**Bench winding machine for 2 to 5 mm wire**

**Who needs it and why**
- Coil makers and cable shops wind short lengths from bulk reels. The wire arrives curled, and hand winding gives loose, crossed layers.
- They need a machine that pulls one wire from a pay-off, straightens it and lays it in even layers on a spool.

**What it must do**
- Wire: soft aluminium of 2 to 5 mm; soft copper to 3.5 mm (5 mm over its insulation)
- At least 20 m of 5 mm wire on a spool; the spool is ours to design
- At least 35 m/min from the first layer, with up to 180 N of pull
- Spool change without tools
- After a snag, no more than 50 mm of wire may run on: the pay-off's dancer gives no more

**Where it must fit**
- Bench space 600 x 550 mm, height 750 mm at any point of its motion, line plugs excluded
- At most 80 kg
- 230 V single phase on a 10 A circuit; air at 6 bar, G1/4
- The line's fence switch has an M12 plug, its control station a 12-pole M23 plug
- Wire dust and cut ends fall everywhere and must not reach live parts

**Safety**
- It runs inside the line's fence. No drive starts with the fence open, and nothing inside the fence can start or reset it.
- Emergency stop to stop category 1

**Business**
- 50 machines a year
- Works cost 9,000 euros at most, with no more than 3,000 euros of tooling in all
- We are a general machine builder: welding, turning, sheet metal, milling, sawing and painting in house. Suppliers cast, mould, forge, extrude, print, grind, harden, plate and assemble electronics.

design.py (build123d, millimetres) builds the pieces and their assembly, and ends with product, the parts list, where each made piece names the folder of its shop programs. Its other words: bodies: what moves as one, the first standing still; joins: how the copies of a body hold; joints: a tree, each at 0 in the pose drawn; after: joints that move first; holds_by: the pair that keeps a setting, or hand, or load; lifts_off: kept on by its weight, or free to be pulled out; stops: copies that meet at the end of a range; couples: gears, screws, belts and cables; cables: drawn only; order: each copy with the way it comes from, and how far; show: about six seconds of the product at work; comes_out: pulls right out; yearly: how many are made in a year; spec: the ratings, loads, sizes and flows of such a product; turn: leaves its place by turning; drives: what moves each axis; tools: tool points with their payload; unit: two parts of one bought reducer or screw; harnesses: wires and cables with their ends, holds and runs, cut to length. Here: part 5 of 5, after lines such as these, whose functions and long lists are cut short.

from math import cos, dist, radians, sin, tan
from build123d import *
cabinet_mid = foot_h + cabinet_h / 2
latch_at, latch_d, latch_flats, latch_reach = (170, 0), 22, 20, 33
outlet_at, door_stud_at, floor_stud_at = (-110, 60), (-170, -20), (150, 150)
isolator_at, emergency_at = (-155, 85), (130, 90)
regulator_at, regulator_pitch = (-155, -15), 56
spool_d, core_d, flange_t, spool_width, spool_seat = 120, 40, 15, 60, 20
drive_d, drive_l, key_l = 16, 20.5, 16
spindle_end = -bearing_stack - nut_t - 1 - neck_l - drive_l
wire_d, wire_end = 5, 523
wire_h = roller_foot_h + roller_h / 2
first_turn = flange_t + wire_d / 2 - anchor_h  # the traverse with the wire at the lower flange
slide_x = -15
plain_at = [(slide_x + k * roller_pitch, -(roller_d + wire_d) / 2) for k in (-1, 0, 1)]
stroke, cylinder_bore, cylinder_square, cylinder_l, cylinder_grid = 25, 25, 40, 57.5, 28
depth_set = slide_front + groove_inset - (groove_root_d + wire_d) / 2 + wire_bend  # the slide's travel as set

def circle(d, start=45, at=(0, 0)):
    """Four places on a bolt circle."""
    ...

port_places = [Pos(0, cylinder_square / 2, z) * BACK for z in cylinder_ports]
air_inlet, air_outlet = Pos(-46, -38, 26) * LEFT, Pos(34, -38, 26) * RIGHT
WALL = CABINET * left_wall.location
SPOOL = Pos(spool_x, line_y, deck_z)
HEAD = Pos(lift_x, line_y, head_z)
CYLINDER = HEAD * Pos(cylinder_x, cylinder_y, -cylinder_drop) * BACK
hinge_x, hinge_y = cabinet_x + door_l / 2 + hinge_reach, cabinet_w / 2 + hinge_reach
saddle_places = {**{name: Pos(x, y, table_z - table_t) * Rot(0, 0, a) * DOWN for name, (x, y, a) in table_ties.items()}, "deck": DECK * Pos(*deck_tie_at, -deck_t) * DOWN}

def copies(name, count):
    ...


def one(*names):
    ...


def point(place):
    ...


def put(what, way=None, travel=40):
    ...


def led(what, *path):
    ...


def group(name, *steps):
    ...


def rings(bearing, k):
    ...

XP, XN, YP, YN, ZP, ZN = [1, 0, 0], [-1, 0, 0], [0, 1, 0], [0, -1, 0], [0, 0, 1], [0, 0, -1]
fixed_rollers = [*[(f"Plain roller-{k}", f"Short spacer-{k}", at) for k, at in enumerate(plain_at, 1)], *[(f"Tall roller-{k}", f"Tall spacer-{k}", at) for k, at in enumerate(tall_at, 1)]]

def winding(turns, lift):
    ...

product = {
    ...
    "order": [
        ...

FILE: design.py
        put("@table", ZP), led(copies("Table screw", 4), [0, 0, -50], [0, 450, 0]), put(["Line gland-1", "Lead grommet-1", "Shaft cup-1", *copies("Deck post", 4)], ZP),
        group("table stop", put("Stop plate-1"), put("Emergency stop-2", ZP), put("Button nut-2", ZN)), put("@table stop", ZP), put(copies("Stop plate screw", 2), ZP),

        group("spindle", put("Spindle-1"), put(copies("Drive pin", 2), ZP), put(["Parallel key-1", "Ball plunger-1"], XN), put("Ball plunger-2", XP)),
        group("spindle unit", put("Bearing housing-1"), put("Shaft seal-1", ZP), put(rings("Spindle", 1), ZN), put(one("Outer spacer", "Inner spacer"), ZN), put(rings("Spindle", 2), ZN),
              put("@spindle", ZP, 90), put("Bearing nut-1", ZN), put("Bearing cover-1", ZN), put(copies("Cover screw", 4), ZN)),
        group("gear unit", put("Gearbox plate-1"), put(one("Gearbox case", "Gearbox output", "Gearbox input"), ZN),
              *[led(copy, [0, 0, -16], [x, y, 0]) for copy, (x, y) in zip(copies("Gearbox screw", 4), circle(100))],
              put(one("Servo motor case", "Servo motor shaft"), ZN), put(copies("Motor screw", 4), ZN, 110), put("Input screw-1", YP), led("Parallel key-2", [-8, 0, 0], [0, 0, 40]),
              put("Coupling hub-2", ZP), put("Coupling screw-2", YN), put("Coupling spider-1", ZP)),
        group("actuator", put("Actuator plate-1"), put(one("Actuator case", "Actuator rod"), ZN, 80), put(copies("Actuator screw", 4), ZP)),
        group("sensors", put("Sensor bracket-1"), put(copies("Proximity sensor", 3), XN), put(copies("Sensor nut", 6)[:3], XP), put(copies("Sensor nut", 6)[3:], XN)),
        *[group(sleeve.lower(), put(sleeve), put(rings("Roller", 2 * k - 1), ZN), put(spacer, ZP, 90), put(rings("Roller", 2 * k), ZP)) for k, (sleeve, spacer, _) in enumerate(fixed_rollers, 1)],
        *[group(f"groove roller-{k}", put(f"Groove roller-{k}"), put(rings("Groove", 2 * k - 1), ZN), put(f"Groove spacer-{k}", ZP), put(rings("Groove", 2 * k), ZP),
                put(f"Shim-{2 * k - 1}", ZN), put(f"Shim-{2 * k}", ZP)) for k in (1, 2)],
        group("slide", put("Slide-1"), put(copies("Slide liner", 2), ZN), put(copies("Slide liner", 4)[2:], ZP),
              put("@groove roller-1", YN), put("@groove roller-2", YN), put(copies("Roller pin", 2), ZP), put("Drive lug-1", ZN), put(copies("Lug screw", 2), ZN, 60)),

        group("cylinder", put("Cylinder bracket-1"), put(one("Cylinder body", "Cylinder rod"), YP, 70), put(copies("Cylinder screw", 4), YP, 70), put(copies("Speed controller", 2), ZN),
              put("Cylinder switch-1", YP, 50), put("Cylinder switch-2", YP, 50), put(copies("Switch screw", 2), ZN), put("Floating joint-1", YN),
              put("Cylinder guard-1", ZN, 80), put(copies("Guard screw", 2), XN), put(copies("Guard screw", 4)[2:], XP)),
        group("head", put("Carriage-1"), put("Exit guide-1", XN), put("Wire guide-1", XP), put(copies("Guide screw", 4), ZN),
              put([*copies("Guide shaft", 3), "Long guide shaft-1"], ZN), put(copies("Shaft screw", 4), ZP),
              put("@slide", ZP, 60), put(copies("Gib shim", 2), ZP), put(copies("Gib", 2), ZP), put(copies("Gib screw", 4), ZP),
              put("@cylinder", ZN, 90), put(copies("Bracket screw", 2), YP, 50), put("Depth nut-1", YP), put(copies("Depth nut screw", 2), YP), put("Depth screw-1", YN, 90), put("Lock sleeve-1", YP),
              put(copies("Roller foot", 3) + copies("Tall roller foot", 2), ZP), *[put(f"@{sleeve.lower()}", ZP) for sleeve, _, _ in fixed_rollers],
              put(copies("Short axle", 3) + copies("Tall axle", 2), ZP, 100)),
        group("deck", put("Deck-1"), put(copies("Gearbox post", 4) + copies("Actuator post", 4) + ["Screw washer-2", f"Tie saddle-{len(saddle_places)}"], ZN),
              put(["Earth screw-2", f"Saddle screw-{len(saddle_places)}"], ZN),
              put("@spindle unit", ZP, 80), put(copies("Housing screw", 4), ZP), put("Coupling hub-1", ZN, 60), put("Coupling screw-1", YP, 60),
              put("@gear unit", ZN), put(copies("Gearbox plate screw", 4), ZN),
              put([*copies("Ball bushing", 3), "Long ball bushing-1"], ZP, 70), put(copies("Bushing screw", 16), ZP),
              put("@head", ZP, 130), put("Buffer-1", XN), group("stop rod", put("Stop rod-1"), put("Buffer-2", ZN), put("Sensor flag-1", ZN), put("Flag screw-1", ZN)), put("@stop rod", ZN, 60),
              put("@actuator", ZN, 70), put(copies("Actuator plate screw", 4), ZN), put("Rod end screw-1", ZP),
              put("@sensors", ZN, 90), put(copies("Sensor bracket screw", 2), ZN, 90)),
        put("@deck", ZP, 300), put(copies("Deck screw", 4), ZP),
        led("Duct lid-1", [0, 10, 0], [0, 0, 25], [0, 400, 0]),
        led("Duct lid-2", [0, 25, 0], [75, 0, 0], [0, 400, 0]), led("Duct lid-3", [0, 10, 0], [75, 0, -30], [0, 230, 0], [20, 0, -20], [0, 170, 0]),
        *[led(copy, [0, 10, 0], [0, 0, rise], [0, 400, 0]) for copy, rise in zip(copies("Riser lid", 2), (40, -40))],
        {**led("@door", [0, 0, 16], [0, 60, 0]), "turn": {"at": [hinge_x, hinge_y, cabinet_mid], "axis": ZN, "angle": 90}},
        *[led(copy, [0, -20, 0], [latch_at[0] - outlet_at[0], 0, outlet_at[1]], [0, 80, 0]) for copy in one("Latch cam", "Latch screw")], put("Outlet filter-1", YP),
        put("Spool-1", ZP, 90), put("Wire clamp screw-1", ZP, 80),
    ],
    "show": [
        {"move": {"slide": depth_set}, "seconds": 0.6},
        {"move": winding(2, first_turn), "seconds": 0.6, "steady": True},
        {"move": winding(13, first_turn + spool_width - wire_d), "seconds": 2.3, "steady": True},
        {"move": winding(22, 0), "seconds": 1.9, "steady": True},
        {"move": {"slide": 0}, "seconds": 0.6},
    ],
    "spec": {
        "size": [None, None, 615], "grams": 68000,
        "volts": 230, "watts": 600,
        "loads": [{"on": "Spool-1", "newtons": 200, "way": XP, "at": point(SPOOL * Pos(0, 0, spool_seat + flange_t + spool_width))},
                  {"on": "Carriage-1", "newtons": 200, "way": XN, "at": point(HEAD * Pos(slide_x, 0, wire_h))},  # a kink in the rollers, until it pushes the slide back on its air; their drag is about 30 N
                  {"on": "Plain roller-1", "newtons": 50, "way": YN, "at": point(HEAD * Pos(plain_at[0][0], -wire_d / 2, wire_h))},  # the wire's turn to a full coil
                  {"joint": "spool", "newton_metres": 12}],
        "flows": [{"of": "air", "bar": 6, "bore": 2, "in": point(WALL * Pos(*regulator_at) * air_inlet * Pos(0, 0, -3)),
                   "out": point(CYLINDER * port_places[0] * Pos(0, 0, -6))}],
        "work": [{"drive": "spool", "by": "motor", "out": "spool", "travel": 360, "newtons": 200 * (spool_d - wire_d) / 2, "rated": 12000},
                 {"drive": "slide", "by": "fluid", "out": "slide", "travel": stroke, "newtons": 200, "rated": 294},
                 {"drive": "traverse", "by": "motor", "out": "traverse", "travel": spool_width - wire_d, "newtons": 20, "rated": 100}],
        "mates": [["Spindle-1", "shaft seat 7006"], ["Bearing housing-1", "housing seat 7006"], ["Spindle-1", "KM 6 thread"],
                  ["Spindle-1", "keyed shaft 16", point(SPOOL * Pos(0, 0, spindle_end + drive_l)), ZN],
                  ["Gearbox plate-1", "planetary square 60 mount"], ["Gearbox case-1", "servo 60 input"], ["Actuator plate-1", "NEMA 17 mount"],
                  ["Guide shaft-1", "rod LM16"], ["Deck-1", "bush seat LM16"],  # the bushings are held by their flanges, so the seat is only as long as the deck is thick
                  ["Sensor bracket-1", "sensor bracket M8"], ["Filter regulator-1", "G1/4 port"], ["Guard socket-1", "M12 female"],
                  ["Rear shell-1", "22 hole", point(WALL * Pos(*emergency_at)), XN], ["Cylinder rod-1", "rod thread M10x1.25"]],
    },
}
